**Kick-off: spray painting arm for vehicle workshops**

Public bus and rail operators want to take their painters out of the solvent booth. They buy through a joint tender, and we will offer a floor-mounted, six-axis, explosion-proof spray painting arm. Plan for 200 a year. The tender asks for repairs by depot fitters with hand tools.

What it must do:
- Carry 15 kg at the tool flange, with its centre of mass up to 100 mm ahead of the flange and 50 mm off its axis.
- Reach 2,000 mm horizontally, from the vertical axis to the flange face.
- Turn at least 150° each way on its base. Main axes reach 100°/s and wrist axes 350°/s. Each wrist axis turns at least 300° each way.
- Get from front to back over the top, because many booths are too narrow to swing round in.
- Repeat within ±0.5 mm.
- Hold every axis when power fails, with each one releasable alone. It must still know its position after a two-week shutdown.

Where it works:
- Zone 1 solvent vapour, to the IEC 60079 series, with overspray and solvent wiping. No silicone.
- The control cabinet stands outside the booth. Three-phase 380 V and clean compressed air are available.

What it must fit:
- Four M20 anchors on a 420 mm square. The foot stays within 550 mm square; connections may stand out another 100 mm at the rear.
- Tools to ISO 9409-1-50-4-M6. The customer's paint hoses run along the outside of the arm and need fixing points.
- At most 400 kg, for the depots' hoists.

Works cost should stay under €13,000 without the cabinet. Processes and suppliers are open.

---

**What the brief asks of the joints**

The load's centre can lie 260 mm from the first wrist axis (J4), so 15 kg gives 38 N m there. At full stretch it lies 1.20 m from the elbow axis (J3): 177 N m before the arm's own weight. These levers, the vapour and the fold over the top settle most of the layout.

**1. Keep the vapour out of ordinary motors**

Six flameproof servos would be heavy and expensive, and four of them would ride at the elbow. I use standard brushless servos inside linked chambers that clean air holds above booth pressure. A relief valve keeps 1 kPa; either of two pressure switches stops the arm below 100 Pa. This choice serves the cost aim most.

**2. Put the links side by side**

A forked upper arm is stiffer, but the forearm would hit it when folding. A one-sided arm leaves about 75 mm between its skin and the elbow housing, so the forearm passes the straight position by 147°. The price is twist in the upper arm.

The links measure 925 mm and √(935² + 125²) = 943 mm. A 700 mm upper arm would need 1,168 mm beyond the elbow, and raise the payload's moment at J3 from 177 to 210 N m.

**3. Leave the wrist without wires**

Motors in the wrist would need purged chambers and cables across axes that turn ±360°. Instead, three motors sit in the elbow. Spur gears turn three concentric shafts in the forearm, and mitre gears take the motion round each corner to a small cycloidal reducer at each joint. This couples the axes (J4 turns the inputs of J5 and J6), which the controller must take out. The mitre gears also add backlash, so each has a shim chosen in 0.05 mm steps.

**4. Size each axis**

Moving masses are estimates: upper arm 28 kg, elbow 35 kg, forearm and wrist 20 kg.

- **J1:** 2 kW motor, (36.75 − 1) × 74/20 = 132:1. Stretched inertia is about 210 kg m², so the rated 700 N m reaches 131°/s in about 0.7 s; the reducer allows 980.
- **J2:** about 1,150 N m to hold the stretched arm, against 1,400 rated. The 3.5 kW motor gives 11.1 × 156 = 1,730 N m before losses; the reducer allows 1,600.
- **J3:** 177 + 157 (forearm and wrist) + 34 (elbow) = 368 N m, against 412 rated. At 93:1 the 1.5 kW motor would hold only 380, and the customer's paint hoses may use up those 3%. At 105:1 it gives 4.8 × 105 = 504 N m before losses and 429 after them; the reducer allows 412, and the joint still makes 174°/s.
- **J4:** about 45 N m with the wrist's weight, against 55. At 392°/s its motor turns 65.3 × 81.4 = 5,320 rpm, under its 6,000 limit.
- **J5:** about 31 N m, against 41.
- **J6:** 15 × 9.81 × 0.05 = 7.4 N m, against 17.6.

The reducers' own bearings carry the links. At J2, twelve M12 screws of class 12.9 hold by friction: 60 kN × 0.15 × (9 × 0.070 + 3 × 0.047) = 6.9 kN m, against a 4 kN m peak. Steel plates spread their load on the aluminium.

**5. Iron below, aluminium above**

The base is cast iron and the turret ductile iron: no motor has to lift the weight there. The castings beyond the shoulder are A356-T6. A welded steel arm of 4 mm plate weighs 31 kg/m²; 10 mm of aluminium weighs 27 and brings its bosses with it. At 200 a year, sand patterns cost less to set up than dies.

The upper arm is a closed box with an open scoop at each end for the joint screws. Its side walls grow from 10 to 16 mm toward the elbow, because the narrow end of the box must pass its twist into an open channel. I estimate 42 MPa at J1's rated torque, still to be tested. J1's 2,000 N m peak makes it 120 MPa, which would fatigue the casting, so the controller caps J1 at 700.

**6. Carry cables past three moving joints**

At J1 the harness rises through a hollow reducer. Its free 1.2 m takes 170°, or about 140° per metre. J2 and J3 have motors on their axes, so a 28 mm conduit loops round them outside: 325 mm long at J2 and 550 mm at J3. Plugs and terminal strips at both ends let fitters change that harness.

**7. Let a cheap pin fail first**

Polyurethane buffers take a slow run-in. In a hard one, a steel pin should bend before the casting breaks. J2's 20 mm pin bends fully at 355 × 20³/6 ÷ 13 mm = 36 kN, which is 1.4 times the joint's peak torque at 149 mm radius; it starts to yield near 21 kN. J1's takes 18 kN or more, so 3.4 kN m could reach the upper arm: 200 MPa, where sand-cast A356-T6 may yield at 165. That pin must be made weaker before release. The pins of J2 and J3 unscrew with the links in place. J1's is pressed in and may take 60 kN to draw, so its lower end is tapped M16 × 1.5 for a puller. To press a new one in would overload J1's bearing. Liquid nitrogen shrinks it by 24 × 0.0019 = 0.046 mm, more than its 0.04 of grip, so light blows seat it.

**8. Hold, and remember**

Every servo has a spring-applied brake on its own line and an absolute encoder. The backup board has two cell holders, so a new cell goes in before the old one comes out.

**How the pieces are made**

- **Base, turret and its cover, arm, elbow, forearm, wrist bodies:** sand casting with draft, then machined seats.
- **Flat lids and covers, sheet plates:** laser-cut, with no tooling.
- **Gaskets:** 1 mm expanded PTFE, squeezed to 0.8; knife-cut, as a laser would free hydrogen fluoride.
- **Gears:** 16MnCr5, case-hardened with ground bores; spur teeth are hobbed, mitre teeth milled and lapped in pairs.
- **Shafts:** bar or tube with ground seats.
- **Motor flanges, sleeve, tool flange:** turned, so that seats share one axis.
- **Gear case, J1 motor plate, mitre covers, clamps, screwed stop pins:** milled.
- **Bought:** servos, reducers, bearings, seals, certified glands, switches, conduit fittings.

**Order of assembly**

1. Fit out the base, then add the J1 reducer and its centre gear.
2. Lower the turret; fit the J1 motor plate and motor.
3. Fit the J2 reducer and motor, then hoist on the upper arm.
4. Nest the shafts in the forearm; build the elbow on a bench and mount it.
5. Build the wrist joint by joint, shimming each mesh through its sloping opening.
6. Pull the harness, set the loops, grease, close the covers and test the purge.

For service, grease plugs let new grease drive out old, and hatches give straight access to the elbow's screws. Expanded PTFE stays squeezed, so each cover that has been off gets a new gasket.

**Check against the brief**

- **Payload 15 kg:** to be tested; by the estimated masses every joint holds it. J3 has the least in hand, 12% at full stretch, and the customer's paint hoses take their share of that. Weigh the links and test its heating.
- **Reach:** met; 130 + 925 + 943 + 93 = 2,091 mm.
- **Speeds:** met; the slowest main axis makes 112°/s, the slowest wrist axes 392°/s.
- **Turning:** met; base ±170°, wrist ±360°.
- **Over the top:** met, 147° past straight. With the upper arm leaning back, the controller must end the fold earlier.
- **Repeatability:** to be tested; mitre backlash is a risk, though the reducers divide it by 35 or more. At J1 one arcminute of play moves the flange 2,091 × 0.00029 = 0.6 mm, so the reducer's play must be settled with its maker.
- **Zone 1:** missed until the conduit has the sleeve described below; then to be tested and certified, with purge time and motor temperature.
- **Solvent, no silicone:** missed as yet by the outer seals, buffers and clamp liners. The grease is silicone-free, but ketones and esters swell FKM, and paint thinners often hold both. The outer gaskets are therefore PTFE, of its soft expanded kind, at a higher price. The reducers' lip seals and the O-rings of J1 to J3 must change to PTFE too: the reducers' maker has to offer such lips, and a stiff ring needs a groove that it can enter. The polyurethane buffers and the conduit clamps' FKM liners need a material that stands ketones. Seals and paint are to be tested.
- **Holding and release:** single release met, by six separate brake lines; the brakes' hold at full stretch is to be tested. J2 and J3 drop once a brake is released or a motor removed, so upper arm and elbow each have a boss tapped M10 for a hoist's swivel eye. With its link level, the arm's eye takes 1,150 / 0.70 = 1,640 N and the elbow's 368 / 0.214 = 1,720 N. Two eyes rated for 250 kg from any side must come with the arm, but aren't in the model yet.
- **Two-week memory:** met; a 2 Ah cell at under 1 mA lasts over 2,000 h. The cell stays live with the purge off, so its circuit and the encoders must be shown intrinsically safe before release.
- **Foot:** met; 500 mm square on the given anchors, with the fittings up to 82 mm behind it. Bent at four diameters, the 12 mm supply cables reach 49 + 48 + 6 = 103 mm behind the foot, where the brief's 550 mm square leaves 25 + 100 mm.
- **Tool flange and hose points:** met; four M6 on a 50 mm circle round a 31.5 mm recess, and tapped pads and bosses on arm, elbow and forearm.
- **Mass:** met by estimate, 330 kg.
- **Hand-tool repair:** met for harness, motors and the stop pins of J2 and J3; the motors of J2 and J3 come out with their link on the hoist, and setting the mitre gears takes patience and skill. Missed for J1's pressed stop pin, which needs a puller and its successor liquid nitrogen: it must be screwed in like the others.
- **Cost:** not costed. Standard servos, sand castings and laser-cut plates serve it. Quotes must show the total before release.

Two more weak spots remain. In the backward fold the conduit lies against the arm and may wear. It keeps vapour from live cables, so it needs a renewable sleeve there, conductive and earthed, as rubbing could charge plain plastic until it sparks. Still to be worked out are a sleeve that lets the loop bend to a radius of 55 mm, and its path to earth past the clamp's rubber and the paint. The end screws on the small shafts take only 0.3 N m, so they depend on threadlocker.

The model that follows still lacks these, and its release waits for them all:

- conduit sleeve
- PTFE outer seals
- solvent-proof buffers and clamp liners
- weaker, screwed J1 stop pin
- swivel eyes

design.py (build123d, millimetres) builds the pieces and their assembly, and ends with product, the parts list, where each made piece names the folder of its shop programs. Its other words: bodies: what moves as one, the first standing still; joins: how the copies of a body hold; joints: a tree, each at 0 in the pose drawn; couples: gears, screws, belts and cables; cables: drawn only; order: each copy with the way it comes from, and how far; show: about six seconds of the product at work; stands: false if it is held, hung or bolted down; mounted: what a wall, door or bench holds; yearly: how many are made in a year; spec: the ratings, loads, sizes and flows of such a product; drives: what moves each axis; tools: tool points with their payload. Part 1 of 4:

FILE: design.py
"""Six-axis pressurised painting arm: 2,000 mm reach, 15 kg, bend-bend-roll wrist."""

import math
from functools import cache
from typing import NamedTuple

from build123d import *


# ---------------------------------------------------------------- axes
J2_X, J2_Z = 130, 490  # shoulder: ahead of J1, above the floor
ARM = 925  # J2 to J3
RISE, FORE = 125, 935  # J3 up to the forearm's line, and along it to J4
SIDE, DROP = 146, 124  # forearm's line to J5, and J4 to J6
LEAN, DIP = 37, 10.5

DRAFT = 1.2  # sand castings, from the parting
LEAD = 0.5  # lead-in on seats and spigots
RAMP_L, RAMP_ANGLE = 2.5, 20  # lead-in on a bore that a large O-ring enters
RAMP = RAMP_L * math.tan(math.radians(RAMP_ANGLE))
SLIP, EASY = 0.03, 0.1  # play of a turned spigot or a bearing's outer ring, and of a spigot in a routed seat
TIGHT = 0.006  # goes onto a shaft under a pressed bearing
GRIP = 0.02  # comes off a hole that a dowel is pressed into
HUB_GRIP, HUB_PLAY = 0.012, 0.02  # off the ground bore of a pressed gear, and onto that of one which slides on by hand
SHIM = 0.5  # behind each mitre gear, chosen in steps of 0.05 to set its mesh
FLOAT = 0.5  # least room beside a shaft's second bearing: it takes up the shims, the stack of sizes and the housings' growth
SQUEEZED = 0.8  # expanded PTFE sheet under its cover; it is 1 thick when free
FACE_CORD, FACE_GROOVE = 2, (2.5, 1.5)  # O-ring under a flange, and its groove
CLAMP_PITCH, CONDUIT = 66, 28  # of the screws of the clamps on the arm's harness, and its conduit
NOTCH_D, NOTCH_L = 2.5, 4  # zero marks: each joint has a pair, which are lined up to find the encoder's turn again

# ISO metric screws: pitch, tap drill, clearance hole, head, key
METRIC = {3: (0.5, 2.5, 3.4, 5.5, 2.5), 4: (0.7, 3.3, 4.5, 7, 3), 5: (0.8, 4.2, 5.5, 8.5, 4), 6: (1, 5, 6.6, 10, 5),
          8: (1.25, 6.8, 9, 13, 6), 10: (1.5, 8.5, 11, 16, 8), 12: (1.75, 10.2, 13.5, 18, 10)}
G18, G14, M16, M25, M32 = 9.73, 13.16, 16, 25, 32  # ports for DIN 906 R1/8 plugs, ISO 228 G1/4 air ports, and EN 60423 cable entries
THREADS = {**{d: row[:2] for d, row in METRIC.items()}, G18: (0.907, 8.8), G14: (1.337, 11.8), **{d: (1.5, d - 1.5) for d in (M16, M25, M32)}}
SINK = 2.24  # ISO 10642 head over its thread
POINT, JIG_POINT = 140, 118  # of the drills in the mill and lathe, and in the drill press

UP, DOWN = (Align.CENTER, Align.CENTER, Align.MIN), (Align.CENTER, Align.CENTER, Align.MAX)
X, Y, Z = Vector(1, 0, 0), Vector(0, 1, 0), Vector(0, 0, 1)


# ---------------------------------------------------------------- features
class Holes(NamedTuple):
    """Holes that go down from a plane. kind: clear, tapped or reamed; bore: a counterbore's diameter and depth."""
    plane: Plane
    spots: list
    d: float
    depth: float
    kind: str = "clear"
    through: bool = True
    bore: tuple = (0, 0)
    sunk: float = 0  # countersink's diameter
    point: float = POINT

    def seats(self, lift=0):
        """Where the heads bear."""
        return [self.plane.location * Pos(x, y, lift - self.bore[1]) for x, y in self.spots]

    @property
    def drill_d(self):
        return THREADS[self.d][1] if self.kind == "tapped" else round(self.d) - (0.25 if self.d > 13 else 0.2) if self.kind == "reamed" else self.d

    @property
    def drill_depth(self):
        return self.depth + (0 if self.through else 2 * THREADS[self.d][0] if self.kind == "tapped" else 1)


def clear(plane, spots, screw, depth, bore=(0, 0), sunk=False):
    return Holes(plane, spots, METRIC[screw][2], depth, bore=bore, sunk=SINK * screw * sunk)


def tapped(plane, spots, screw, depth, through=False):
    return Holes(plane, spots, screw, depth, "tapped", through)


def reamed(plane, spots, d, depth, through=False):
    return Holes(plane, spots, d, depth, "reamed", through)


def pin_hole(plane, spot, d, length):
    """For the shank of a stop pin."""
    return Holes(plane, [spot], d, length + 1, "reamed", False, point=JIG_POINT)


def notch(plane, spot, d=NOTCH_D, length=NOTCH_L):
    """A half-round groove in a rim."""
    return Holes(plane, [spot], d, length)


def polar(r, angle, centre=(0, 0)):
    return centre[0] + r * math.cos(math.radians(angle)), centre[1] + r * math.sin(math.radians(angle))


def ring(pcd, count, first=0, centre=(0, 0)):
    return [polar(pcd / 2, first + 360 * k / count, centre) for k in range(count)]


def grid(xs, ys):
    return [(x, y) for x in xs for y in ys]


def pair(pitch):
    return [(-pitch / 2, 0), (pitch / 2, 0)]


def shifted(spots, by):
    return [(x + by[0], y + by[1]) for x, y in spots]


def upright(spots):
    return [(y, x) for x, y in spots]


def level(z):
    return Plane.XY.offset(z)


def under(z):
    """A face that looks down; x is kept and y is turned over."""
    return Plane((0, 0, z), X, -Z)


def flipped(spots):
    return [(x, -y) for x, y in spots]


def spun(outline):
    """The solid that an outline of (r, z) sweeps about Z."""
    points = [(r, 0, z) for k, (r, z) in enumerate(outline) if (r, z) != outline[k - 1]]
    return Solid.revolve(Face(Wire.make_polygon(points)), 360, Axis.Z)


def drill(*patterns):
    """Cuts hole patterns into the part that is being built."""
    for h in patterns:
        r, tip, (wide, deep) = h.d / 2, (h.drill_d if h.kind == "tapped" else h.d) / 2, h.bore
        mouth = [(wide / 2, 0), (wide / 2, -deep), (r, -deep)] if wide else [(h.sunk / 2, 0), (r, r - h.sunk / 2)] if h.sunk else [(r, 0)]
        end = [(0, -h.depth)] if h.through else [(tip, -h.depth), (tip, -h.drill_depth), (0, -h.drill_depth - tip / math.tan(math.radians(h.point / 2)))]
        with Locations(*[h.plane.location * Pos(x, y) for x, y in h.spots]):
            add(spun([(0, 0), *mouth, (r, -h.depth), *end]), mode=Mode.SUBTRACT)


def steps(start, *lengths):
    """An outline of (r, z) from a start and (diameter, end) pairs."""
    outline = []
    for d, end in lengths:
        outline += [(d / 2, start), (d / 2, end)]
        start = end
    return outline


class Turned(NamedTuple):
    """A round piece: outside and bore as outlines of (r, z) with z rising; square outside corners are broken by edge."""
    outside: list
    bore: list = []
    edge: float = LEAD

    @property
    def section(self):
        loop = self.outside + (self.bore[::-1] or [(0, self.outside[-1][1]), (0, self.outside[0][1])])
        loop, out = [Vector(p) for k, p in enumerate(loop) if p != loop[k - 1]], []
        for a, b, c in zip(loop[-1:] + loop, loop, loop[1:] + loop[:1]):
            back, on = (a - b).normalized(), (c - b).normalized()
            square = b.X > 0 and on.cross(back).Z > 0.99 and min((a - b).length, (c - b).length) > 2.1 * self.edge > 0
            out += [b + back * self.edge, b + on * self.edge] if square else [b]
        return [(p.X, p.Y) for p in out]


def turn(shape, mode=Mode.ADD):
    """Revolves a Turned section about Z, in the part that is being built."""
    revolve(Face(Wire.make_polygon([(r, 0, z) for r, z in shape.section])), Axis.Z, mode=mode)


def recess(plane, *lengths, lead=LEAD, ramp=False):
    """Cuts a stepped bore of (diameter, depth) pairs down from a plane, with a lead-in at its mouth."""
    outline = steps(0, *[(d, -depth) for d, depth in lengths])
    r, (wide, deep) = outline[0][0], (RAMP, RAMP_L) if ramp else (lead, lead)
    add(plane.location * spun([(0, 0), (r + wide, 0), (r, -deep), *outline[1:], (0, outline[-1][1])]), mode=Mode.SUBTRACT)


def face_groove(plane, bore):
    """Cuts the groove of an O-ring down from a plane."""
    wide, deep = FACE_GROOVE
    add(plane.location * spun(steps(-deep, (bore + 2 * wide, 0)) + steps(0, (bore, -deep))), mode=Mode.SUBTRACT)


def belt(circles, inset=0):
    """The outline that runs anticlockwise round circles (x, y, r) on their tangents; a negative r is hollow."""
    circles, runs = [(Vector(x, y), r - inset) for x, y, r in circles], []
    for (a, ra), (b, rb) in zip(circles, circles[1:] + circles[:1]):
        way = math.atan2((b - a).Y, (b - a).X) - math.acos(max(-1, min(1, round((ra - rb) / (b - a).length, 12))))
        runs.append((way, a + Vector(math.cos(way), math.sin(way)) * ra, b + Vector(math.cos(way), math.sin(way)) * rb))
    edges = []
    for (c, r), (came, _, start), (goes, end, on) in zip(circles, runs[-1:] + runs, runs):
        half = came + math.copysign((math.copysign(1, r) * (goes - came)) % math.tau, r) / 2
        edges.append(Edge.make_three_point_arc(start, c + Vector(math.cos(half), math.sin(half)) * r, end))
        if (on - end).length > 1e-6:
            edges.append(Edge.make_line(end, on))
    return Face(Wire(edges))


def bellied(circles, r):
    """The same circles, with an arc of radius r in place of the tangent between the second and the third."""
    (a, ra), (b, rb) = [(Vector(x, y), r - small) for x, y, small in circles[1:3]]
    span = (b - a).length
    along = (ra ** 2 - rb ** 2 + span ** 2) / (2 * span)
    centre = a + (b - a) * (along / span) + Z.cross(b - a) * (math.sqrt(ra ** 2 - along ** 2) / span)
    return [*circles[:2], (centre.X, centre.Y, r), *circles[2:]]


def between(first, last, share):
    """Circles on their way from one outline to another."""
    return [tuple(a + (b - a) * share for a, b in zip(*both)) for both in zip(first, last)]


def corners(x0, x1, y0, y1, r):
    """The circles of a rounded rectangle."""
    return [(x0 + r, y0 + r, r), (x1 - r, y0 + r, r), (x1 - r, y1 - r, r), (x0 + r, y1 - r, r)]


def drafted(circles, plane, *heights, inset=0, draft=DRAFT):
    """A belt outline on a parting plane, drawn to one or both sides with draft."""
    halves = []
    for height in heights:
        way = plane.z_dir * math.copysign(1, height)
        prism = Solid.extrude(plane * belt(circles, inset), plane.z_dir * height)
        halves.append(prism.draft([f for f in prism.faces() if abs(f.normal_at().dot(way)) < 0.5], Plane(plane.origin, z_dir=way), draft))
    return halves[0] if len(halves) == 1 else halves[0].fuse(halves[1]).solid()


def boss(plane, spot, d, height, draft=3):
    """A round cast boss, d across at its top."""
    return plane.location * Pos(*spot) * Solid.make_cone(d / 2 + height * math.tan(math.radians(draft)), d / 2, height)


def sector(r0, r1, a0, a1, corner, centre=(0, 0)):
    """The circles of a lug that lies between two radii and two angles."""
    ends = lambda r: math.degrees(corner / r)
    return [(*polar(r, a, centre), corner) for r, a in ((r0 + corner, a0 + ends(r0)), (r1 - corner, a0 + ends(r1)), (r1 - corner, a1 - ends(r1)), (r0 + corner, a1 - ends(r0)))]


def rim_edge(solid, edge, cosine=0.8):
    """True where two faces meet at a corner."""
    point = edge.position_at(0.5)
    normals = [f.normal_at(point) for f in solid.faces() if any(edge.is_same(e) for e in f.edges())]
    return normals[0].dot(normals[-1]) < cosine


def near(y):
    """A face that looks to -y, with x and z as its axes."""
    return Plane((0, y, 0), X, -Y)


def far(y):
    """A face that looks to +y, with x and -z as its axes."""
    return Plane((0, y, 0), X, Y)


# ---------------------------------------------------------------- bought units
class Reducer(NamedTuple):
    """A reducer on its seat z = 0, output up. Each pair is a diameter and the z at which it ends."""
    ratio: float
    flange: tuple
    pilot: tuple
    nose: tuple
    output: tuple
    spigot: tuple
    shaft: Turned  # its input
    bolts: Holes
    taps: Holes
    dowel: Holes = None
    back: Holes = None  # for the motor's flange
    cap: Holes = None  # for the ring over its screws
    ways: Holes = None  # for its grease


class Servo(NamedTuple):
    """A brushless servo with its flange on z = 0 and its shaft up."""
    frame: float
    length: float
    flange: float
    pilot: float
    pcd: float
    screw: float
    shaft: tuple
    key: float
    socket: tuple  # diameter and length of its two keyed sockets

    @property
    def spots(self):
        return ring(self.pcd, 4, 45)

    @property
    def bolts(self):
        return clear(under(-self.flange), self.spots, self.screw, self.flange)

    @property
    def end_tap(self):
        screw = {14: 5, 19: 6, 24: 8}[self.shaft[0]]
        return tapped(level(self.shaft[1]), [(0, 0)], screw, 2.5 * screw)

    @property
    def sockets(self):
        """Power and brake, then encoder: on the side of the large frames, on the back of the small ones."""
        if self.frame < 100:
            return [Plane((x * self.frame, 0, -self.length), X, -Z) for x in (0.2, -0.2)]
        return [Plane((self.frame / 2, 0, -0.7 * self.length), Z, X), Plane((0.4 * self.frame, 0, -0.9 * self.length), Z, X)]


SERVO_1 = Servo(130, 200, 12, 110, 145, 8, (19, 48), 6, (24, 18))  # 2 kW
SERVO_2 = Servo(130, 250, 12, 110, 145, 8, (24, 55), 8, (24, 18))  # 3.5 kW
SERVO_3 = Servo(100, 180, 10, 95, 115, 8, (19, 45), 6, (20, 16))  # 1.5 kW
SERVO_4 = Servo(60, 120, 7, 50, 70, 5, (14, 30), 5, (14, 10))  # 400 W, J4 and J5
SERVO_6 = Servo(60, 100, 7, 50, 70, 5, (14, 30), 5, (14, 10))  # 200 W
SERVO_PILOT = 3  # height

J1_SPOTS = [polar(92, a) for a in range(-119, 120, 34)]
J2_GROUP, J2_GROUPS = [polar(r, a) for r, a in ((70, -19), (70, 0), (70, 19), (47, 0))], (90, 210, 330)
J2_SPOTS = [tuple(Vector(spot).rotate(Axis.Z, group))[:2] for group in J2_GROUPS for spot in J2_GROUP]
J3_SPOTS = [polar(47, group + a) for group in (0, 180) for a in (-35, 0, 35)]
J1_DOWEL, J2_DOWEL, J3_DOWEL = [polar(92, 150)], [polar(70, 150)], [polar(47, 245)]
# Diamond pins clock each link on its reducer. They are pressed into the link up to their heads, which the joint then shuts in: diameter and length of head and shank
DIAMONDS = {1: (10, 12, 8, 14), 2: (10, 12, 8, 18), 3: (8, 10, 6, 14), 4: (6, 8, 5, 8), 5: (6, 8, 5, 8)}
J1_DRAIN, J2_PORTS, J3_PORTS, GREASE_WAY = [(0, 80)], [polar(70, a) for a in (30, 270)], ring(94, 2, 90), 6  # new grease goes in at one port and drives the old out of the other
J1_SEAL, J2_SEAL, J3_SEAL = (55, 72, 8), (45, 62, 8), (35, 52, 7)
J1_GEAR_SPOTS = ring(71, 6)
RV1 = Reducer(36.75, (248, 78), (200, -8), (248, 78), (204, 84), (0, 0), Turned(steps(-6, (80, 96), (62, 99)), steps(-6, (59, 99))),
              clear(level(78), ring(226, 14, 4), 10, 78, (17, 50)), tapped(level(84), J1_SPOTS, 12, 24), reamed(level(84), J1_DOWEL, 10, 14),
              ways=Holes(level(8), J1_DRAIN, GREASE_WAY, 16))
RV2 = Reducer(156, (244, 22), (202, -31), (206, 67), (186, 69), (60, 73), Turned(steps(-50, (J2_SEAL[0], -32), (44, 40)), steps(-50, (24, 0), (9, 40))),
              clear(level(22), ring(224, 12, 15), 10, 22, (17, 11)), tapped(level(69), J2_SPOTS, 12, 24), reamed(level(69), J2_DOWEL, 10, 14),
              tapped(under(-31), ring(182, 6), 8, 13), tapped(level(22), ring(224, 4), 3, 8), Holes(level(69), J2_PORTS, GREASE_WAY, 81))
RV3 = Reducer(105, (159, 18), (133, -27), (133, 36), (118, 38), (50, 42), Turned(steps(-38, (J3_SEAL[0], -28), (34, 20)), steps(-38, (19, 2), (7, 20))),
              clear(level(18), ring(146, 12, 15), 6, 18), tapped(level(38), J3_SPOTS, 10, 22), reamed(level(38), J3_DOWEL, 8, 12),
              tapped(under(-27), ring(115, 4), 6, 9), ways=Holes(level(38), J3_PORTS, GREASE_WAY, 53))
J4_PLACES, J5_PLACES = ring(42, 9, 90), ring(34, 9, 90)  # a dowel, then eight screws
CY4 = Reducer(43, (95, 8), (74, -10), (74, 28), (62, 32), (0, 0), Turned(steps(-21, (25, -11), (28.5, -10.5), (25, 30)), steps(-21, (19.5, 30)), 0.3),
              clear(level(8), ring(84, 8, 22.5), 4, 8), tapped(level(32), J4_PLACES[1:], 4, 9), reamed(level(32), J4_PLACES[:1], 6, 9))
CY5 = Reducer(47, (85, 18), (64, -13), (85, 18), (52, 28), (0, 0), Turned(steps(-23.2, (17, -14), (21, -13.5), (15, 26)), steps(-23.2, (11.5, 26)), 0.3),
              clear(level(18), ring(74, 8, 22.5), 3, 18, (6, 11)), tapped(level(28), J5_PLACES[1:], 4, 10), reamed(level(28), J5_PLACES[:1], 6, 9))
CY6 = Reducer(35, (63, 21), (48, -22), (63, 21), (42, 23), (12, 26), Turned(steps(-41.5, (8, -34.5), (12, 6)), edge=0.3),
              clear(level(21), ring(56, 6, 30), 3, 21, (5.8, 14)), tapped(level(23), ring(23, 6), 4, 9))
J1_GEAR_TAPS = tapped(level(96), J1_GEAR_SPOTS, 5, 13)
NECK_LINES = (14, 3, 0.8)  # upright grooves on the J1 case: count, width, depth
J6_FLATS = (60, 12, 1.5)  # two, on the J6 case: their angle from the top, width and depth
BACK_PILOT = 70  # centres the motor's flange
RUN = 0.3  # between the parts of a unit
CORD, GROOVE, GROOVE_Z = 2.5, (3.3, 2), -4.5  # O-ring on the pilots of J1 to J3 and the quill, and its groove


def race(unit):
    """The main bearing's room: bore, outside, low and high z."""
    d, top = unit.output[0], unit.output[1] - round(unit.taps.drill_depth) - 4
    return 0.9 * d, d + 2 * RUN, top - round(0.09 * d), top


def floor_of(unit):
    """Top of the case's back wall."""
    return min(unit.pilot[1] + round(0.1 * unit.output[0]), 8)


def round_groove(d, z):
    """Cuts the groove of an O-ring into a pilot."""
    wide, deep = GROOVE
    add(spun(steps(z - wide / 2, (d + 1, z + wide / 2)) + steps(z + wide / 2, (d - 2 * deep, z - wide / 2))), mode=Mode.SUBTRACT)


def reducer_case(unit):
    d, large = max(r for r, z in unit.shaft.outside if z > unit.pilot[1]) * 2, unit.pilot[0] > 100
    with BuildPart() as case:
        turn(Turned(steps(unit.pilot[1], (unit.pilot[0] - (EASY if large else SLIP), 0), unit.flange, *[unit.nose][:unit.nose != unit.flange]),
                    steps(unit.pilot[1], (d + 2 * RUN, floor_of(unit)), (race(unit)[1], unit.nose[1]))))
        if large:
            round_groove(unit.pilot[0], GROOVE_Z)
        if unit.back:
            recess(under(unit.pilot[1]), (BACK_PILOT, 4))
        drill(*filter(None, (unit.bolts, unit.back, unit.cap, unit.ways)))
    return case.part


def reducer_output(unit):
    (d, top), low, (waist, _, z0, z1) = unit.output, floor_of(unit) + RUN, race(unit)
    inner, end = max(r for r, z in unit.shaft.outside if z > low) * 2, unit.shaft.outside[-1][1]
    with BuildPart() as output:
        turn(Turned(steps(low, (d, z0), (waist, z1), (d, top), *[unit.spigot][:bool(unit.spigot[0])])))
        with Locations((0, 0, low)):
            Cylinder(inner / 2 + RUN, (end + 9 if unit.spigot[0] else top) - low, align=UP, mode=Mode.SUBTRACT)
        drill(*filter(None, (unit.taps, unit.dowel, unit.ways)))
    return output.part


def reducer_bearing(unit):
    waist, outside, z0, z1 = race(unit)
    with BuildPart() as bearing:
        turn(Turned(steps(z0 + 0.05, (outside, z1 - 0.05)), steps(z0 + 0.05, (waist + 0.1, z1 - 0.05)), 0.3))
    return bearing.part


def keyway(width, reach, z0, z1):
    """Broaches a keyway toward +x."""
    with Locations((0, 0, z0)):
        Box(reach, width, z1 - z0, align=(Align.MIN, Align.CENTER, Align.MIN), mode=Mode.SUBTRACT)


def key_reach(servo):
    """DIN 6885 hub keyway for a servo's shaft, from the axis."""
    return servo.shaft[0] / 2 + {5: 2.3, 6: 2.8, 8: 3.3}[servo.key]


def servo_section(servo):
    """The frame, with its corners relieved for the screws."""
    relief = servo.pcd / 2 * math.sqrt(0.5) - METRIC[servo.screw][3] / 2 - 0.7
    with BuildSketch() as section:
        Rectangle(servo.frame, 2 * relief)
        Rectangle(2 * relief, servo.frame)
        chamfer(section.vertices().filter_by(lambda v: max(abs(v.X), abs(v.Y)) > relief + 1), 2)
    return section.sketch


def socket(plane, d, length):
    """A keyed round socket that stands on a plane."""
    with Locations(plane.offset(-3)):
        Cylinder(d / 2, length + 3, align=UP)
    with Locations(plane.offset(length)):
        Cylinder(0.38 * d, 0.4 * length, align=DOWN, mode=Mode.SUBTRACT)
        Box(0.44 * d, 0.15 * d, 0.4 * length, align=(Align.MIN, Align.CENTER, Align.MAX), mode=Mode.SUBTRACT)


def servo_stator(servo):
    d, length = servo.shaft[0], servo.length
    with BuildPart() as stator:
        with BuildSketch():
            RectangleRounded(servo.frame, servo.frame, 0.08 * servo.frame)
        extrude(amount=-servo.flange)
        extrude(servo_section(servo), -0.6 * length)
        turn(Turned(steps(-1, (servo.pilot - SLIP, SERVO_PILOT))))
        turn(Turned(steps(-0.6 * length, (0.5 * servo.frame + 1, -servo.flange - 5), (d + 1.2, SERVO_PILOT)), edge=0), Mode.SUBTRACT)
        drill(servo.bolts)
    return stator.part


def servo_rotor(servo):
    (d, end), length = servo.shaft, servo.length
    with BuildPart() as rotor:
        turn(Turned(steps(-0.9 * length, (d, -0.6 * length + 0.2), (0.5 * servo.frame, -servo.flange - 5.2), (d + 1, SERVO_PILOT + 1), (d, end))))
        with BuildSketch(Plane.YZ):  # its key
            with Locations((0, 0.6 * end)):
                SlotOverall(0.65 * end, servo.key, rotation=90)
        extrude(amount=key_reach(servo) - 0.3)
        drill(servo.end_tap)
    return rotor.part


def servo_brake(servo):
    with BuildPart() as brake:
        extrude(level(-0.6 * servo.length) * servo_section(servo), -0.22 * servo.length)
        Hole(servo.shaft[0] / 2 + 0.1)
        if servo.frame >= 100:
            socket(servo.sockets[0], *servo.socket)
    return brake.part


def servo_encoder(servo):
    length = servo.length
    with BuildPart() as encoder:
        turn(Turned(steps(-length, (0.8 * servo.frame, -0.82 * length)), edge=2))
        with Locations((0, 0, -0.82 * length)):
            Cylinder(servo.shaft[0] / 2 + 0.1, 0.08 * length + 1, align=DOWN, mode=Mode.SUBTRACT)
        for plane in servo.sockets[servo.frame >= 100:]:
            socket(plane, *servo.socket)
    return encoder.part


# ---------------------------------------------------------------- base
BASE, PLATE, FOOT_R = 500, 22, 40
NOTCH_X, NOTCH_W = 205, 176  # between the front feet
NEAR_FEET = [(FOOT_R - BASE / 2, FOOT_R - BASE / 2, FOOT_R), (BASE / 2 - FOOT_R, FOOT_R - BASE / 2, FOOT_R), (BASE / 2 - 12, -NOTCH_W / 2 - 12, 12), (NOTCH_X + 12, 12 - NOTCH_W / 2, -12)]
BASE_PLAN = NEAR_FEET + [(x, -y, r) for x, y, r in NEAR_FEET[::-1]]
DECK, CONE_TOP, CONE_FOOT = 183, 141, 203  # the cone's height and radii
BOX_W, BOX_H = 238, 130  # side boxes
REAR_X, REAR_W, REAR_H = -247, 346, 220  # connection box
REAR_SLOPE = ((-190, REAR_H), (-141, 176))
RIB, RIB_H = corners(-212, -128, -34, 34, 8), 228  # carries the stop block
BASE_WALL, DECK_WALL, BLEND = 20, 32, 8
PANEL_Z, PANEL_W, PANEL_H, PANEL_T = 120, 310, 170, 12  # connection plate, thick enough for blind threads
PANEL_FACE = Plane((-BASE / 2, 0, PANEL_Z), -Y, -X)
PANEL_PAD = (PANEL_W + 8, PANEL_Z + PANEL_H / 2 + 4)  # width and top
WINDOW = corners(-133, 133, -63, 63, 12)
PANEL_SPOTS = grid((-144, -72, 0, 72, 144), (-74, 74)) + grid((-144, 144), (0,))
BASE_EARTH_SPOTS = grid((90, 40), (-103,))  # under the plate: for its bonding strap, and for the booth's
FLOOR_OPENING, FLOOR_SEAT = 280, (324, 6)
FLOOR_SPOTS = ring(302, 8, 22.5)
SLEEVE_SEAT = 53
DECK_SEAT, DECK_BORES = RV1.flange[0] + 4, ((RV1.pilot[0], 9), (SLEEVE_SEAT, DECK_WALL))
STOP_SPOTS, STOP_DOWELS = grid((-197, -146), (-19, 19)), grid((-175,), (-19, 19))
EYE_SPOTS, EYE_BOSS = grid((-88, 88), (-218, 218)), (44, 36)  # for four DIN 580 M12 lifting eyes, and the metal under each
DRAIN_Z, DRAIN_Y = 163, 154  # J1's grease leaves on the far side of the cone
ANCHORS = Holes(level(PLATE), grid((-210, 210), (-210, 210)), 22, PLATE, bore=(40, 2))  # four M20 on a 420 square
BASE_TOP_HOLES = (tapped(level(DECK), RV1.bolts.spots, 10, 20), tapped(level(RIB_H), STOP_SPOTS, 8, 16), reamed(level(RIB_H), STOP_DOWELS, 12 - GRIP, 18))
EYES = Holes(level(BOX_H), EYE_SPOTS, 12, 24, "tapped", False, (32, 2))
DRAIN_BOSS, DRAIN_BOSS_Z = corners(-15, 15, CONE_TOP - 8, DRAIN_Y, 4), (140, 174)  # gives the drill a square face
DRAIN_PORT = tapped(far(DRAIN_Y), [(0, -DRAIN_Z)], G18, 16)
DRAIN_WAYS = (Holes(level(DECK - DECK_BORES[0][1]), J1_DRAIN, GREASE_WAY, DECK - DECK_BORES[0][1] - DRAIN_Z, through=False),
              Holes(far(DRAIN_Y), DRAIN_PORT.spots, 8, DRAIN_Y + 3 - J1_DRAIN[0][1], through=False))
BASE_FLOOR_HOLES = (tapped(under(FLOOR_SEAT[1]), FLOOR_SPOTS, 5, 10), reamed(under(0), grid((210,), (-130, 130)), 12, 14))
BASE_REAR_HOLES = (tapped(PANEL_FACE, PANEL_SPOTS, 6, 12), tapped(PANEL_FACE, BASE_EARTH_SPOTS, 5, 10))


def rear_box(inset=0):
    (x0, z0), (x1, z1) = REAR_SLOPE
    low = z1 - 1.75 * inset
    box = drafted(corners(REAR_X, -40, -REAR_W / 2, REAR_W / 2, 10 + inset), Plane.XY, REAR_H - inset, inset=inset)
    slope = near(BASE) * Face(Wire.make_polygon([(x0 - 0.4 * inset, z0 - inset), (x1 - 0.4 * inset, low), (0, low), (0, z0 + 9), (x0 - 0.4 * inset, z0 + 9)]))
    box = (box - Solid.extrude(slope, -2 * BASE * Y)).solid()
    return box.fillet(BLEND, [e for e in box.edges() if e.bounding_box().min.Z > low - 1 and e.bounding_box().min.X < -55])


def side_boxes(inset=0):
    bar = drafted(corners(-BOX_W / 2, BOX_W / 2, 1.5 - BASE / 2, BASE / 2 - 1.5, 10 + inset), Plane.XY, BOX_H - inset, inset=inset)
    return bar.fillet(BLEND, bar.edges().group_by(Axis.Z)[-1])


@cache
def base_body():
    with BuildPart() as body:
        turn(Turned([(BASE, 0), (BASE, PLATE), (CONE_FOOT, PLATE), (CONE_TOP, DECK)], edge=0))
        fillet(body.edges().group_by(Axis.Z)[-1], 14)
        add([side_boxes(), rear_box(), drafted(RIB, level(150), RIB_H - 150)])
        fillet(body.edges().filter_by(lambda e: PLATE - 1 < (e @ 0.5).Z < DECK and math.hypot((e @ 0.5).X, (e @ 0.5).Y) < BASE - 1 and rim_edge(body.part, e, 0.99)), BLEND)
        add(drafted(BASE_PLAN, Plane.XY, RIB_H + 1, draft=DRAFT - 0.1), mode=Mode.INTERSECT)
        add(drafted(DRAIN_BOSS, level(DRAIN_BOSS_Z[0]), DRAIN_BOSS_Z[1] - DRAIN_BOSS_Z[0]))
        with Locations((-BASE / 2, 0, 0)):
            Box(20, *PANEL_PAD, align=(Align.MIN, Align.CENTER, Align.MIN))
    return body.part


@cache
def base_room():
    wall = BASE_WALL
    with BuildPart() as room:
        turn(Turned([(CONE_FOOT - wall - 3, PLATE), (CONE_TOP - wall + 11, DECK - DECK_WALL)], edge=0))
        fillet(room.edges().group_by(Axis.Z)[-1], BLEND)
        add([side_boxes(wall), rear_box(wall)])
        split(bisect_by=level(PLATE))
        add([boss(under(BOX_H), spot, *EYE_BOSS) for spot in EYE_SPOTS], mode=Mode.SUBTRACT)
        Cylinder(FLOOR_OPENING / 2, PLATE + 1, align=UP)
        extrude(PANEL_FACE * belt(WINDOW), -2 * wall)
    return room.part


def make_base():
    with BuildPart() as base:
        add(base_body())
        add(base_room(), mode=Mode.SUBTRACT)
        with Locations(level(DECK)):
            Cylinder(DECK_SEAT / 2, BLEND, align=UP, mode=Mode.SUBTRACT)
        recess(level(DECK), *DECK_BORES, ramp=True)
        recess(under(0), FLOOR_SEAT)
        drill(ANCHORS, EYES, DRAIN_PORT, *DRAIN_WAYS, *BASE_TOP_HOLES, *BASE_FLOOR_HOLES, *BASE_REAR_HOLES)
    return base.part


# ---------------------------------------------------------------- turret, with its origin on the floor under J1
TURRET = [(-131, 366, 91), (130, 350, 75), (J2_X, J2_Z, 167), (-151, 588, 71)]  # side outline on the parting
BELLY_R = 240  # the arc from its chin up to the drum round J2
CHEEK = [(-133, 366, 79), (82, 353, 66), (125, 495, 154), (-152, 588, 60)]  # the flat of its near side, which rolls over into that outline
TURRET_Y, CHEEK_ROLL = -125, 36
TURRET_WALL, TURRET_BELT = 16, 18  # of that side, and of the wall round it
FOOT_Z = DECK + RV1.flange[1] + 2  # underside of the ring on J1
HUB_Z, HUB_R, CHAMBER, PINION_ROOM = 308, 106, 160, 25.5  # J1 gear chamber
J1_MODULE, J1_TEETH = 2, (74, 20)
J1_MOTOR_X = -J1_MODULE * sum(J1_TEETH) / 2
HUB = [(0, 0, HUB_R), (J1_MOTOR_X, 0, 33)]
SLANT = 20  # of the cover's face
RIM = Plane((0, 92, 467), X, Vector(0, 1, 0).rotate(Axis.X, SLANT))
RIM_W, RIM_T = 25, 18
J2_SEAT, J2_BOSS = -121, (262, -128)
J2_FACE = Plane((J2_X, J2_SEAT, J2_Z), X, -Y)
J2_LUGS = [sector(137, 163, a, a + 17, 4, (J2_X, J2_Z)) for a in (187, 251)]
J2_LUG_Y, MARK_Y, MARK_R = -174, -136, 155
MARK = sector(136, MARK_R + 1, 83, 96, 3, (J2_X, J2_Z))  # carries the zero mark of J2
STOP_R, STOP_Z, STOP_D = 183, 296, 34  # seat of the J1 stop pin
SHANK, PIN_GRIP = (24, 45), 0.04  # of the J1 stop pin, and its press fit
STOP_BOSS = (52, 58)  # round that shank
GLAND_AT = (36, 314)  # conduit entry
GLAND_PAD = (44, 2)
TURRET_INSIDE = far(TURRET_Y + TURRET_WALL)
TURRET_CLAMP_AT, COUPLER_AT, BLOCK_PITCH = (31, -365), (-14, -485), 40  # on that wall: the arm's harness is anchored and unplugged here


def on_slope(circles, plane):
    """Side-outline circles in a plane that leans like the cover's, and whose y runs down the slope."""
    return [(x, (z - plane.origin.Z) / plane.y_dir.Z, r) for x, z, r in circles[::-1]]


LID_OUTLINE = [(-128, 364, 91), (129, 347, 73), (125, 497, 170), (-149, 591, 72)]  # where the slope cuts the turret's skin
LID_BELLY_R = 251
LID = bellied(on_slope(LID_OUTLINE, RIM), LID_BELLY_R)
RIM_PATH = belt(LID, 11).outer_wire()
RIM_STATIONS = [(0.43 + 0.067 * k) % 1 for k in range(13)]  # of the cover's screws along it: none on the drum's crown, where the deep hood needs none
RIM_SPOTS = [(p.X, p.Y) for p in RIM_PATH.positions(RIM_STATIONS)]
TURRET_FOOT_HOLES = (clear(under(DECK + RV1.output[1]), flipped(J1_SPOTS), 12, HUB_Z - DECK - RV1.output[1]),
                     reamed(under(DECK + RV1.output[1]), flipped(J1_DOWEL), DIAMONDS[1][2] - GRIP, DIAMONDS[1][3] + 1), pin_hole(under(STOP_Z), (STOP_R, 0), *SHANK))
TURRET_NOTCHES = (notch(under(FOOT_Z), (-RV1.flange[0] / 2, 0)), notch(near(MARK_Y), (J2_X, J2_Z + MARK_R), 6, 10))
TURRET_SIDE_HOLES = (tapped(J2_FACE, RV2.bolts.spots, 10, 20), tapped(near(TURRET_Y - GLAND_PAD[1]), [GLAND_AT], M32, TURRET_WALL + GLAND_PAD[1], True))
TURRET_INSIDE_HOLES = (tapped(TURRET_INSIDE, shifted(pair(CLAMP_PITCH), TURRET_CLAMP_AT), 6, 9.5), tapped(TURRET_INSIDE, shifted(upright(pair(BLOCK_PITCH)), COUPLER_AT), 4, 8))
TURRET_RIM_HOLES = tapped(RIM, RIM_SPOTS, 6, 12)


def turret_skin(wall=0, round_wall=0):
    """Drawn to both sides of the parting; with walls, the room inside."""
    side, lean = TURRET_Y + CHEEK_ROLL, math.tan(math.radians(DRAFT))
    sections = []
    for angle in map(math.radians, (0, 22, 40, 56, 72, 90)):
        circles = bellied(between(CHEEK, TURRET, math.sin(angle)), BELLY_R)
        inset = round_wall * (0.25 + 0.75 * math.sin(angle)) - side * lean
        sections.append(near(side - (CHEEK_ROLL - wall) * math.cos(angle)) * belt(circles, inset).outer_wire())
    return Solid.make_loft(sections).fuse(drafted(bellied(TURRET, BELLY_R), near(0), -side, -200, inset=round_wall)).solid()


@cache
def turret_body(rim=0):
    with BuildPart() as body:
        add(turret_skin())
        split(bisect_by=RIM.offset(rim), keep=Keep.BOTTOM)
        with Locations((0, 0, FOOT_Z)):
            Cylinder(RV1.flange[0] / 2, 30, align=UP)
        with Locations((STOP_R, 0, STOP_Z)):
            Cylinder(STOP_D / 2, 45, align=UP)
        face = near(TURRET_Y + 1)
        add([boss(face, (J2_X, J2_Z), J2_BOSS[0], TURRET_Y + 1 - J2_BOSS[1], 30), boss(face, GLAND_AT, GLAND_PAD[0], GLAND_PAD[1] + 1, 20)])
        add([drafted(lug, face, TURRET_Y + 1 - J2_LUG_Y, draft=2) for lug in J2_LUGS] + [drafted(MARK, face, TURRET_Y + 1 - MARK_Y, draft=3)])
    return body.part


@cache
def turret_room():
    inside = TURRET_Y + TURRET_WALL
    with BuildPart() as room:
        add(turret_skin(TURRET_WALL, TURRET_BELT))
        split(bisect_by=RIM.offset(-RIM_T), keep=Keep.BOTTOM)
        extrude(RIM * belt(LID, RIM_W), -RIM_T - 6)
        add(boss(far(inside - 1), (J2_X, -J2_Z), 250, 21, 10), mode=Mode.SUBTRACT)
        extrude(level(HUB_Z) * belt(HUB), FOOT_Z - HUB_Z, mode=Mode.SUBTRACT)
        with Locations((STOP_R, 0, STOP_Z)):
            Cylinder(STOP_BOSS[0] / 2, STOP_BOSS[1], align=UP, mode=Mode.SUBTRACT)
        with Locations((J1_MOTOR_X, 0, FOOT_Z + 13)):
            Cylinder(PINION_ROOM, HUB_Z - FOOT_Z, align=UP)
    return room.part


def make_turret():
    with BuildPart() as turret:
        add(turret_body())
        add(turret_room(), mode=Mode.SUBTRACT)
        recess(under(FOOT_Z), (RV1.output[0], DECK + RV1.output[1] - FOOT_Z), (CHAMBER, HUB_Z - FOOT_Z))
        recess(J2_FACE.offset(J2_SEAT - J2_BOSS[1]), (RV2.flange[0] + 3, J2_SEAT - J2_BOSS[1]))
        recess(J2_FACE, (RV2.pilot[0], 32), ramp=True)
        with Locations((STOP_R, 0, STOP_Z)):
            Cylinder(STOP_D / 2 + 1.5, STOP_Z - FOOT_Z, align=DOWN, mode=Mode.SUBTRACT)
        drill(*TURRET_FOOT_HOLES, *TURRET_SIDE_HOLES, *TURRET_INSIDE_HOLES, TURRET_RIM_HOLES, *TURRET_NOTCHES)
    return turret.part


# The cover is flush with the turret, and flows on from its drum into a hood over the motor of J2
HOOD_ROWS = [  # share of the way to its flat back, and the side outline there
    (0, LID_OUTLINE),
    (0.2, [(-127, 369, 87), (118, 349, 66), (123, 495, 163), (-147, 586, 69)]),
    (0.4, [(-125, 374, 81), (98, 356, 62), (126, 493, 150), (-143, 579, 64)]),
    (0.6, [(-121, 382, 72), (78, 368, 57), (133, 493, 132), (-136, 569, 57)]),
    (0.8, [(-116, 391, 61), (62, 382, 52), (147, 496, 108), (-127, 557, 49)]),
    (0.93, [(-111, 400, 51), (54, 396, 46), (163, 500, 86), (-119, 549, 42)]),
    (1, [(-106, 408, 42), (50, 406, 40), (173, 503, 70), (-112, 543, 35)])]
HOOD_Y, HOOD_WALL, HOOD_POINTS = 219, 6, 48
LIP = 10  # the flange inside its rim
SCALLOP_Z, SCALLOP_R, SCALLOP_H = 7, 8, 80  # in which its screws sit: floor, radius and height
COVER_HOLES = clear(level(SCALLOP_Z), RIM_SPOTS, 6, SCALLOP_Z, (12, 1))


def hood(inset=0):
    hinge, sections = RIM.origin.Z - (HOOD_Y - RIM.origin.Y) / math.tan(math.radians(SLANT)), []
    for high, circles in HOOD_ROWS:
        plane = Plane((0, HOOD_Y, hinge), X, Y.rotate(Axis.X, SLANT * (1 - high))).offset(-inset * min(1, 2.5 * high))
        outline = belt(bellied(on_slope(circles, plane), LID_BELLY_R * (1 + 4 * high)), inset * (1 - 0.6 * high ** 2))
        points = RIM.to_local_coords(plane * outline).outer_wire().positions([k / HOOD_POINTS for k in range(HOOD_POINTS)])
        sections.append(Wire([Edge.make_spline(points, periodic=True, parameters=list(range(HOOD_POINTS + 1)))]))
    return Solid.make_loft(sections)


def scallops(wall=0):
    """Open toward the rim; with a wall, the bosses behind them."""
    ends = [(RIM_PATH @ t, RIM_PATH @ t + (RIM_PATH % t).cross(Z) * 3 * SCALLOP_R) for t in RIM_STATIONS]
    return [drafted([(*tuple(p)[:2], r) for p, r in zip(both, (SCALLOP_R, SCALLOP_R + 3))], level(SCALLOP_Z), SCALLOP_H, inset=-wall, draft=-2) for both in ends]


@cache
def cover_body():
    with BuildPart() as body:
        add(hood())
        add(scallops(), mode=Mode.SUBTRACT)
    return body.part


@cache
def cover_room():
    with BuildPart() as room:
        add(hood(HOOD_WALL))
        split(bisect_by=level(LIP))
        add(scallops(HOOD_WALL), mode=Mode.SUBTRACT)
        extrude(belt(LID, RIM_W + 1), LIP, dir=Z)
    return room.part


def make_turret_cover():
    with BuildPart() as cover:
        add(cover_body())
        add(cover_room(), mode=Mode.SUBTRACT)
        drill(COVER_HOLES)
    return cover.part


# ---------------------------------------------------------------- upper arm: z from J2 to J3
class Stop(NamedTuple):
    """A stop pin on a foot, which is screwed into a pocket of the arm. The pin is the weak link: it bends at one and a half times its joint's peak torque,
    while the pocket bears under half of what it could. With its screws out, the foot lifts from the pocket and slides away between the links."""
    at: tuple  # x and z of the pin
    pad: tuple  # y of the pad round the pocket, and its width
    foot: list
    thick: float
    sunk: float
    pin: tuple  # diameter and length
    screw: float
    spots: list
    bore: tuple

    @property
    def floor(self):
        return Plane((self.at[0], self.pad[0] - self.sunk, self.at[1]), X, Y)

    @property
    def bolts(self):
        return clear(level(self.thick), self.spots, self.screw, self.thick, self.bore)


ARM_OUTLINE = [(0, 0, 98), (578, 190, -500), (363, 815, -300), (0, ARM, 73), (-363, 815, -300), (-578, 190, -500)]
ARM_PARTING, ARM_EDGE = -213, 7
ARM_INSIDE = [(0, 0, 88), (578, 190, -510), (247, 795, -200), (0, ARM, 63), (-247, 795, -200), (-578, 190, -510)]  # its walls grow from 10 to 16 where the box ends
SHOULDER_Y, ELBOW_Y, ELBOW_SEAT = J2_SEAT - RV2.output[1], -165, 134  # the faces on the two reducers, and the upper one's diameter
ARM_OUTER = [(-240, -110), (-240, 0), (-305, 140), (-281, 790), (-224, ARM - 10), (-224, ARM + 90)]  # y, z
ARM_INNER = [(-194, -110), (-194, 180), (-209, 640), (-196, 780), (-182, 860), (-182, ARM + 90)]
SCOOPS = (150, 797)  # where the box between them begins and ends
SCOOP_R = 16  # in their corners, where the box's torsion passes into an open channel
ARM_ROOF = [(-288, 200), (-291, 250), (-276, 660), (-265, 750)]  # inside: it ends in a thick rim at each scoop
ARM_FLOOR = [(-214, -110), (-214, 170), (-205, 200), (-219, 640), (-221, 835), (-192, 862), (-192, ARM + 90)]
PADS = ((200, -315), (766, -294))  # z and top of the hose-bracket pads
PAD_PITCH, PAD_W = 62, 22
CLAMPS = ((107, -247), (842, -225))  # z and top of the ribs under the conduit clamps
ARM_EYE, EYE_D = ((-36, 700), -300), 34  # place and top of the boss for an M10 swivel eye, and its diameter
STOPS = {2: Stop((52, 140), (SHOULDER_Y, 9), corners(-70, 14, -27, 27, 7), 24, 10, (20, 24), 10, grid((-38,), (-14, 14)), (17, 11)),
         3: Stop((0, ARM - 95), (-184, 20), corners(-32, 32, -16, 16, 7), 16, 8, (14, 16), 8, grid((-19, 19), (0,)), (14, 8))}
STOP_BACKING = -234  # metal behind the screws of J2's stop
HUB_FLOORS, PLATE_SEAT = (ARM_FLOOR[0][0], ARM_FLOOR[-1][0]), -211  # in the two scoops, and the pockets under the screws of J2
PRESSURE_R, PRESSURE_T, POCKET_PLAY = 13, 6, 0.5  # steel plates that spread each group's preload on the aluminium
ARM_HOLES = (clear(near(PLATE_SEAT), J2_SPOTS, 12, SHOULDER_Y - PLATE_SEAT), clear(near(-194), [(x, ARM + z) for x, z in J3_SPOTS], 10, 194 + ELBOW_Y, (26, 7)),
             *[tapped(near(y), grid((-PAD_PITCH / 2, PAD_PITCH / 2), (z,)), 8, 13) for z, y in PADS],
             *[tapped(near(y), grid((-CLAMP_PITCH / 2, CLAMP_PITCH / 2), (z,)), 6, 14) for z, y in CLAMPS],
             tapped(near(ARM_EYE[1]), [ARM_EYE[0]], 10, 20))
ARM_PORTS = (tapped(near(HUB_FLOORS[0]), J2_PORTS, G18, SHOULDER_Y - HUB_FLOORS[0], True), tapped(near(HUB_FLOORS[1]), [(x, ARM + z) for x, z in J3_PORTS], G18, ELBOW_Y - HUB_FLOORS[1], True))
ARM_INNER_HOLES = (reamed(far(SHOULDER_Y), flipped(J2_DOWEL), DIAMONDS[2][2] - GRIP, DIAMONDS[2][3] + 1),
                   reamed(far(ELBOW_Y), [(x, -ARM - z) for x, z in J3_DOWEL], DIAMONDS[3][2] - GRIP, DIAMONDS[3][3] + 1),
                   *[tapped(stop.floor, stop.spots, stop.screw, 2.5 * stop.screw) for stop in STOPS.values()])
ARM_NOTCHES = (notch(far(ARM_INNER[0][0]), (-80.5, -132), 6, 10), notch(far(ELBOW_Y), (0, -ARM - ELBOW_SEAT / 2)))
ARM_PILOTS = ((Plane((0, SHOULDER_Y, 0), X, Y), (RV2.spigot[0], 5)), (Plane((0, ELBOW_Y, ARM), X, Y), (RV3.spigot[0], 5)))


def arm_side(points, bend):
    """All that lies between two side lines, with their corners rounded."""
    face = Face(Wire.make_polygon([(-150, y, z) for y, z in points]))
    return Solid.extrude(face.fillet_2d(bend[1], [v for v in face.vertices() if bend[0](v)]), 300 * X)


@cache
def arm_body():
    with BuildPart() as body:
        add(drafted(ARM_OUTLINE, near(ARM_PARTING), 110, -40))
        add(arm_side(ARM_OUTER + ARM_INNER[::-1], (lambda v: -100 < v.Z < ARM + 50, 50)), mode=Mode.INTERSECT)
        fillet(body.edges().filter_by(lambda e: e.center().Y < ARM_PARTING - 3 and rim_edge(body.part, e)), ARM_EDGE)
        fillet(body.edges().filter_by(lambda e: e.center().Y > ARM_PARTING + 3 and rim_edge(body.part, e)), 3)
        add([boss(far(-200), (0, 0), RV2.output[0], 200 + SHOULDER_Y), boss(far(-190), (0, -ARM), ELBOW_SEAT, 190 + ELBOW_Y)])
        add([drafted(stop.foot, stop.floor.offset(stop.sunk - 25), 25, inset=-stop.pad[1] - 1, draft=2) for stop in STOPS.values()])
        add(boss(near(ARM_EYE[1] + 22), ARM_EYE[0], EYE_D, 22))
        for z, y in PADS:
            add(drafted([(-PAD_PITCH / 2, z, PAD_W / 2 + 1), (PAD_PITCH / 2, z, PAD_W / 2 + 1)], near(y + 18), 18, draft=3))
    return body.part


@cache
def arm_inside():
    return drafted(ARM_INSIDE, near(ARM_PARTING), 117, -40)


def scoops():
    """The two openings in the roof, from its inside outward."""
    openings = []
    for (y, _), z, way in zip((ARM_ROOF[0], ARM_ROOF[-1]), SCOOPS, (-1, 1)):
        opening = arm_inside().split(near(y + 1), Keep.TOP).split(Plane((0, y, z), X, (way * Z).rotate(Axis.X, way * DRAFT)), Keep.TOP)
        openings.append(opening.fillet(SCOOP_R, opening.edges().filter_by(lambda e: abs(e.center().Z - z) < 2 < abs(e.center().X))))
    return openings


@cache
def arm_room():
    stop, roof = STOPS[2], [(-335, -110), (-335, SCOOPS[0] - 2 * SCOOP_R), (ARM_ROOF[0][0], SCOOPS[0] - 2 * SCOOP_R), *ARM_ROOF,
                            (ARM_ROOF[-1][0], SCOOPS[1] + 2 * SCOOP_R), (-335, SCOOPS[1] + 2 * SCOOP_R), (-335, ARM + 90)]
    with BuildPart() as room:
        add(arm_inside())
        add(arm_side(roof + ARM_FLOOR[::-1], (lambda v: (round(v.Y), round(v.Z)) in ARM_ROOF + ARM_FLOOR[1:-1], 20)), mode=Mode.INTERSECT)
        add(scoops())
        for z, y in CLAMPS:
            add(drafted(corners(-56, 56, z - 13, z + 13, 4), near(-185), -185 - y, draft=2), mode=Mode.SUBTRACT)
        add(drafted(stop.foot, stop.floor, STOP_BACKING - stop.floor.origin.Y, inset=-stop.pad[1] - 4, draft=3), mode=Mode.SUBTRACT)
    return room.part


def screw_group(r):
    return belt([(x, y, r) for x, y in J2_GROUP])


def make_upper_arm():
    with BuildPart() as arm:
        add(arm_body())
        add(arm_room(), mode=Mode.SUBTRACT)
        for plane, pilot in ARM_PILOTS:
            recess(plane, pilot)
        for group in J2_GROUPS:
            extrude(near(PLATE_SEAT) * screw_group(PRESSURE_R + POCKET_PLAY).rotate(Axis.Z, group), PRESSURE_T, dir=-Y, mode=Mode.SUBTRACT)
        for stop in STOPS.values():
            extrude(stop.floor * belt(stop.foot, -EASY / 2), stop.sunk, dir=Y, mode=Mode.SUBTRACT)
        drill(*ARM_HOLES, *ARM_PORTS, *ARM_INNER_HOLES, *ARM_NOTCHES)
    return arm.part


# ---------------------------------------------------------------- elbow housing: x along the forearm's line, origin above J3
ELBOW_HALF, ELBOW_TOP, ELBOW_FRONT, ELBOW_EDGE = 106, 65, 336, 22

ELBOW_WALL = 10
ELBOW = [(-3, -122, 107), (367, -384, -300), (460, 5, 30), (460, ELBOW_TOP - 28, 30), (-43, ELBOW_TOP - 66, 68)]  # side outline on the parting
ELBOW_PLAN = [(-150, ELBOW_HALF), (236, ELBOW_HALF), (ELBOW_FRONT + 20, 70)]  # half its width
NOSE = [(70, ELBOW_FRONT - 12), (67, ELBOW_FRONT + 3), (58, 358), (54, 378), (53, 402)]  # r, x
NOSE_X, NOSE_SEAT, QUILL = NOSE[-1][1], 386, 62
NOSE_FACE = Plane((NOSE_X, 0, 0), Y, X)
NOSE_PCD = 76
NOSE_SPOTS, NOSE_DOWEL, TIE_SPOTS = ring(NOSE_PCD, 6), [polar(NOSE_PCD / 2, 90)], grid((-36, 36), (-15,))
J3_SEAT, J3_BOSS, J3_BLEND = ELBOW_Y + RV3.output[1], 200, 12
J3_FACE = Plane((0, J3_SEAT, -RISE), X, -Y)
LID_Z = ELBOW_TOP + 3  # seats of the two lids
LID_1, LID_2 = corners(-36, 186, -76, 76, 6), corners(243, 307, -76, 76, 6)
HATCH_1, HATCH_2 = corners(-24, 176, -64, 64, 8), corners(255, 295, -64, 64, 6)
LID_1_SPOTS = grid((-29, 40, 110, 179), (-70, 70))
LID_2_SPOTS = grid((250, 300), (-69, 69))
POST = Holes(level(ELBOW_TOP + 1), [(114, -84)], 5, 12, "tapped", False, (12, 2.5))  # beside the motor lid
NOSE_TAP = tapped(Plane((NOSE_SEAT + 4, 0, 0), X, (-Y).rotate(Axis.X, -30)).offset(54), [(0, 0)], 5, 10)  # for a hose clip
# The rear hatch lets a straight driver reach the screws of the nose and the gear case
REAR_TILT, REAR_WALL = 20, 16
REAR_FACE = Plane((0, 0, 0), -Y, (-X).rotate(Axis.Y, REAR_TILT)).offset(100)
REAR_HATCH, REAR_LID = corners(-45, 45, -78, 11, 25), corners(-56, 56, -89, 22, 36)
REAR_SPOTS = grid((-50.5, 50.5), (-53, -14)) + grid((-20, 20), (-83.5, 16.5))
BAR, BAR_Z = (190, 202, 77), 76  # rib between the lids
ELBOW_EYE = ((214, 0), 86)  # place and top of the boss for the elbow's M10 swivel eye
SIDE_FACE = Plane((0, ELBOW_HALF + 2, -RISE), X, Y)
SIDE_OPENING, SIDE_D, SIDE_SPOTS = 150, 176, ring(163, 6)
RING_SPOTS, RING_DOWELS = [polar(92, a) for a in (26, 41, 85, 122)], [polar(92, 8)]  # the dowel lies under the stop's dog
ELBOW_GLAND_AT = (-62, 12)
ELBOW_NEAR_HOLES = (tapped(J3_FACE, RV3.bolts.spots, 6, 16), tapped(J3_FACE, RING_SPOTS, 6, 14), reamed(J3_FACE, RING_DOWELS, 8 - GRIP, 15),
                    tapped(near(-ELBOW_HALF - GLAND_PAD[1]), [ELBOW_GLAND_AT], M32, ELBOW_WALL + GLAND_PAD[1], True))
JUNCTION_SPOTS = [(78, -28), (140, 0)]  # x and z of the screws that hold the junction plate inside the far wall
ELBOW_FAR_HOLES = (tapped(SIDE_FACE, SIDE_SPOTS, 5, 10), clear(far(ELBOW_HALF), flipped(JUNCTION_SPOTS), 5, ELBOW_WALL, sunk=True))
ELBOW_TOP_HOLES = (tapped(level(LID_Z), LID_1_SPOTS, 4, 9), tapped(level(LID_Z), LID_2_SPOTS, 5, 10), POST,
                   tapped(level(ELBOW_EYE[1]), [ELBOW_EYE[0]], 10, 20))
ELBOW_REAR_HOLES = tapped(REAR_FACE, REAR_SPOTS, 4, 9)
ELBOW_NOSE_HOLES = (clear(NOSE_FACE, NOSE_SPOTS, 6, NOSE_X - NOSE_SEAT), reamed(NOSE_FACE, NOSE_DOWEL, 5 - GRIP, 8), tapped(NOSE_FACE, TIE_SPOTS, 6, NOSE_X - NOSE_SEAT, True))


def elbow_shell(inset=0):
    plan = Face(Wire.make_polygon([(x, way * (y - inset), -300) for way in (1, -1) for x, y in ELBOW_PLAN[::way]]))
    plan = plan.fillet_2d(160, [v for v in plan.vertices() if 0 < v.X < ELBOW_FRONT])
    with BuildPart() as shell:
        add(drafted(ELBOW, near(0), 120, -120, inset=inset))
        extrude(plan, 400, dir=Z, mode=Mode.INTERSECT)
        fillet(shell.edges().filter_by(lambda e: abs(e.center().Y) > 5 and e.center().X < ELBOW_FRONT + 19 and rim_edge(shell.part, e)), ELBOW_EDGE - inset)
        split(bisect_by=Plane.YZ.offset(ELBOW_FRONT - inset), keep=Keep.BOTTOM)
        fillet(shell.edges().group_by(Axis.X)[-1], 10 - 0.75 * inset)
    return shell.part


def along_x(shape):
    """A shape about Z, laid along the forearm."""
    return Plane.YZ.location * shape


@cache
def elbow_body():
    with BuildPart() as body:
        add(elbow_shell())
        with BuildSketch(Plane.XY):
            with BuildLine():
                side = Spline([(x, r) for r, x in NOSE])
                Polyline(side @ 1, (NOSE_X, 0), (NOSE[0][1], 0), side @ 0)
            make_face()
        revolve(axis=Axis.X)
        add(near(-ELBOW_HALF + 20).location * Pos(0, -RISE) * spun([(0, 0), (J3_BOSS / 2 + 0.5, 0), (J3_BOSS / 2 - 1, 20 - ELBOW_HALF - J3_SEAT), (0, 20 - ELBOW_HALF - J3_SEAT)]))
        fillet(body.edges().filter_by(lambda e: e.center().Y < -ELBOW_HALF / 2 and all(abs(math.hypot(p.X, p.Z + RISE) - J3_BOSS / 2) < 0.6 for p in e.positions((0, 0.5, 1)))), J3_BLEND)
        extrude(REAR_FACE * belt(REAR_LID), -REAR_WALL)
        add([boss(SIDE_FACE.offset(-12), (0, 0), SIDE_D + 2, 12), boss(near(-ELBOW_HALF + 3), ELBOW_GLAND_AT, GLAND_PAD[0], GLAND_PAD[1] + 3, 20)])
        for lid in (LID_1, LID_2):
            extrude(level(LID_Z) * belt(lid), -10)
        add(drafted(corners(BAR[0], BAR[1], ELBOW_TOP - 9, BAR_Z + 1, 3), near(0), BAR[2], -BAR[2]))
        add(boss(level(ELBOW_EYE[1] - 26), ELBOW_EYE[0], EYE_D, 26))
    return body.part


@cache
def elbow_room():
    inside = ELBOW_HALF - ELBOW_WALL
    with BuildPart() as room:
        add(elbow_shell(ELBOW_WALL))
        add(along_x(spun([(0, 310), (57, 310), (57, ELBOW_FRONT - 4), (46, 366), (45, NOSE_SEAT), (0, NOSE_SEAT)])))
        add(boss(near(inside + 1), (0, -RISE), SIDE_D - 2, 8, 20), mode=Mode.SUBTRACT)
        for lid in (LID_1, LID_2):  # metal under the lids' screws
            for way in (1, -1):
                extrude(level(LID_Z) * belt(corners(lid[0][0] - 6, lid[1][0] + 6, *sorted((64 * way, 90 * way)), 4)), -18, mode=Mode.SUBTRACT)
        for hatch in (HATCH_1, HATCH_2):
            extrude(level(LID_Z) * belt(hatch, 0.5), -14)
        extrude(REAR_FACE * belt(REAR_LID, -1), -REAR_WALL, mode=Mode.SUBTRACT)
        extrude(REAR_FACE * belt(REAR_HATCH), -REAR_WALL - ELBOW_WALL)
        with Locations(SIDE_FACE):
            Cylinder(SIDE_OPENING / 2, 24, align=DOWN)
    return room.part


def make_elbow_housing():
    with BuildPart() as housing:
        add(elbow_body())
        add(elbow_room(), mode=Mode.SUBTRACT)
        recess(J3_FACE, (RV3.pilot[0], 32), ramp=True)
        recess(NOSE_FACE, (QUILL + EASY, NOSE_X - NOSE_SEAT))
        extrude(REAR_FACE * belt(REAR_LID, -1), REAR_WALL, mode=Mode.SUBTRACT)
        drill(*ELBOW_NEAR_HOLES, *ELBOW_FAR_HOLES, *ELBOW_TOP_HOLES, ELBOW_REAR_HOLES, *ELBOW_NOSE_HOLES, NOSE_TAP)
    return housing.part


# ---------------------------------------------------------------- forearm: z is the elbow's x, and its top lies at 45 degrees
TUBE_D, TUBE_BORE = 84, 70
COLLAR_X, WRIST_X, WRIST_D = 845, 856, 107
TUBE_ENDS, WRIST_PILOT, QUILL_GROOVE_X = (325, FORE - 57), 70, 331  # the quill carries the wrist's gear case on an O-ring
TUBE_SEAL = (28, 35, 4)  # keeps the grease of the gear case and of the wrist out of the tube
TUBE_SEATS = (((39, 12), (37 + SLIP, 19 + FLOAT), (TUBE_SEAL[1], 25)), ((37 + SLIP, 7), (TUBE_SEAL[1], 13)))  # of the rear and the front 6805 bearing and seal
FOREARM_SKIN = [(55, NOSE_X), (55, NOSE_X + 8), (47, NOSE_X + 10), (TUBE_D / 2, NOSE_X + 30), (TUBE_D / 2, 796), (52, COLLAR_X - 1), (WRIST_D / 2, COLLAR_X), (WRIST_D / 2, WRIST_X)]
FOREARM_ROOM = [(16, TUBE_ENDS[0]), (16, NOSE_X + 14), (26, NOSE_X + 22), (TUBE_BORE / 2, NOSE_X + 40),
                (TUBE_BORE / 2, COLLAR_X - 25), (20, WRIST_X), (16, TUBE_ENDS[1] - 16), (16, TUBE_ENDS[1])]
WRIST_PCD, WRIST_DOWEL_R = 95, 45
WRIST_SPOTS = ring(WRIST_PCD, 4)
SCALLOP = (42.3, 18, 3)  # floor, width and corner of the pockets for the screws
HOSE_BOSSES, HOSE_BOSS, HOSE_RAMP = (452, 782), (16, 47), 14  # x; width and height over the axis; the drop from the top to the flared foot
FOREARM_TOP = Plane((0, 0, 0), Z, Vector(1, 1, 0))
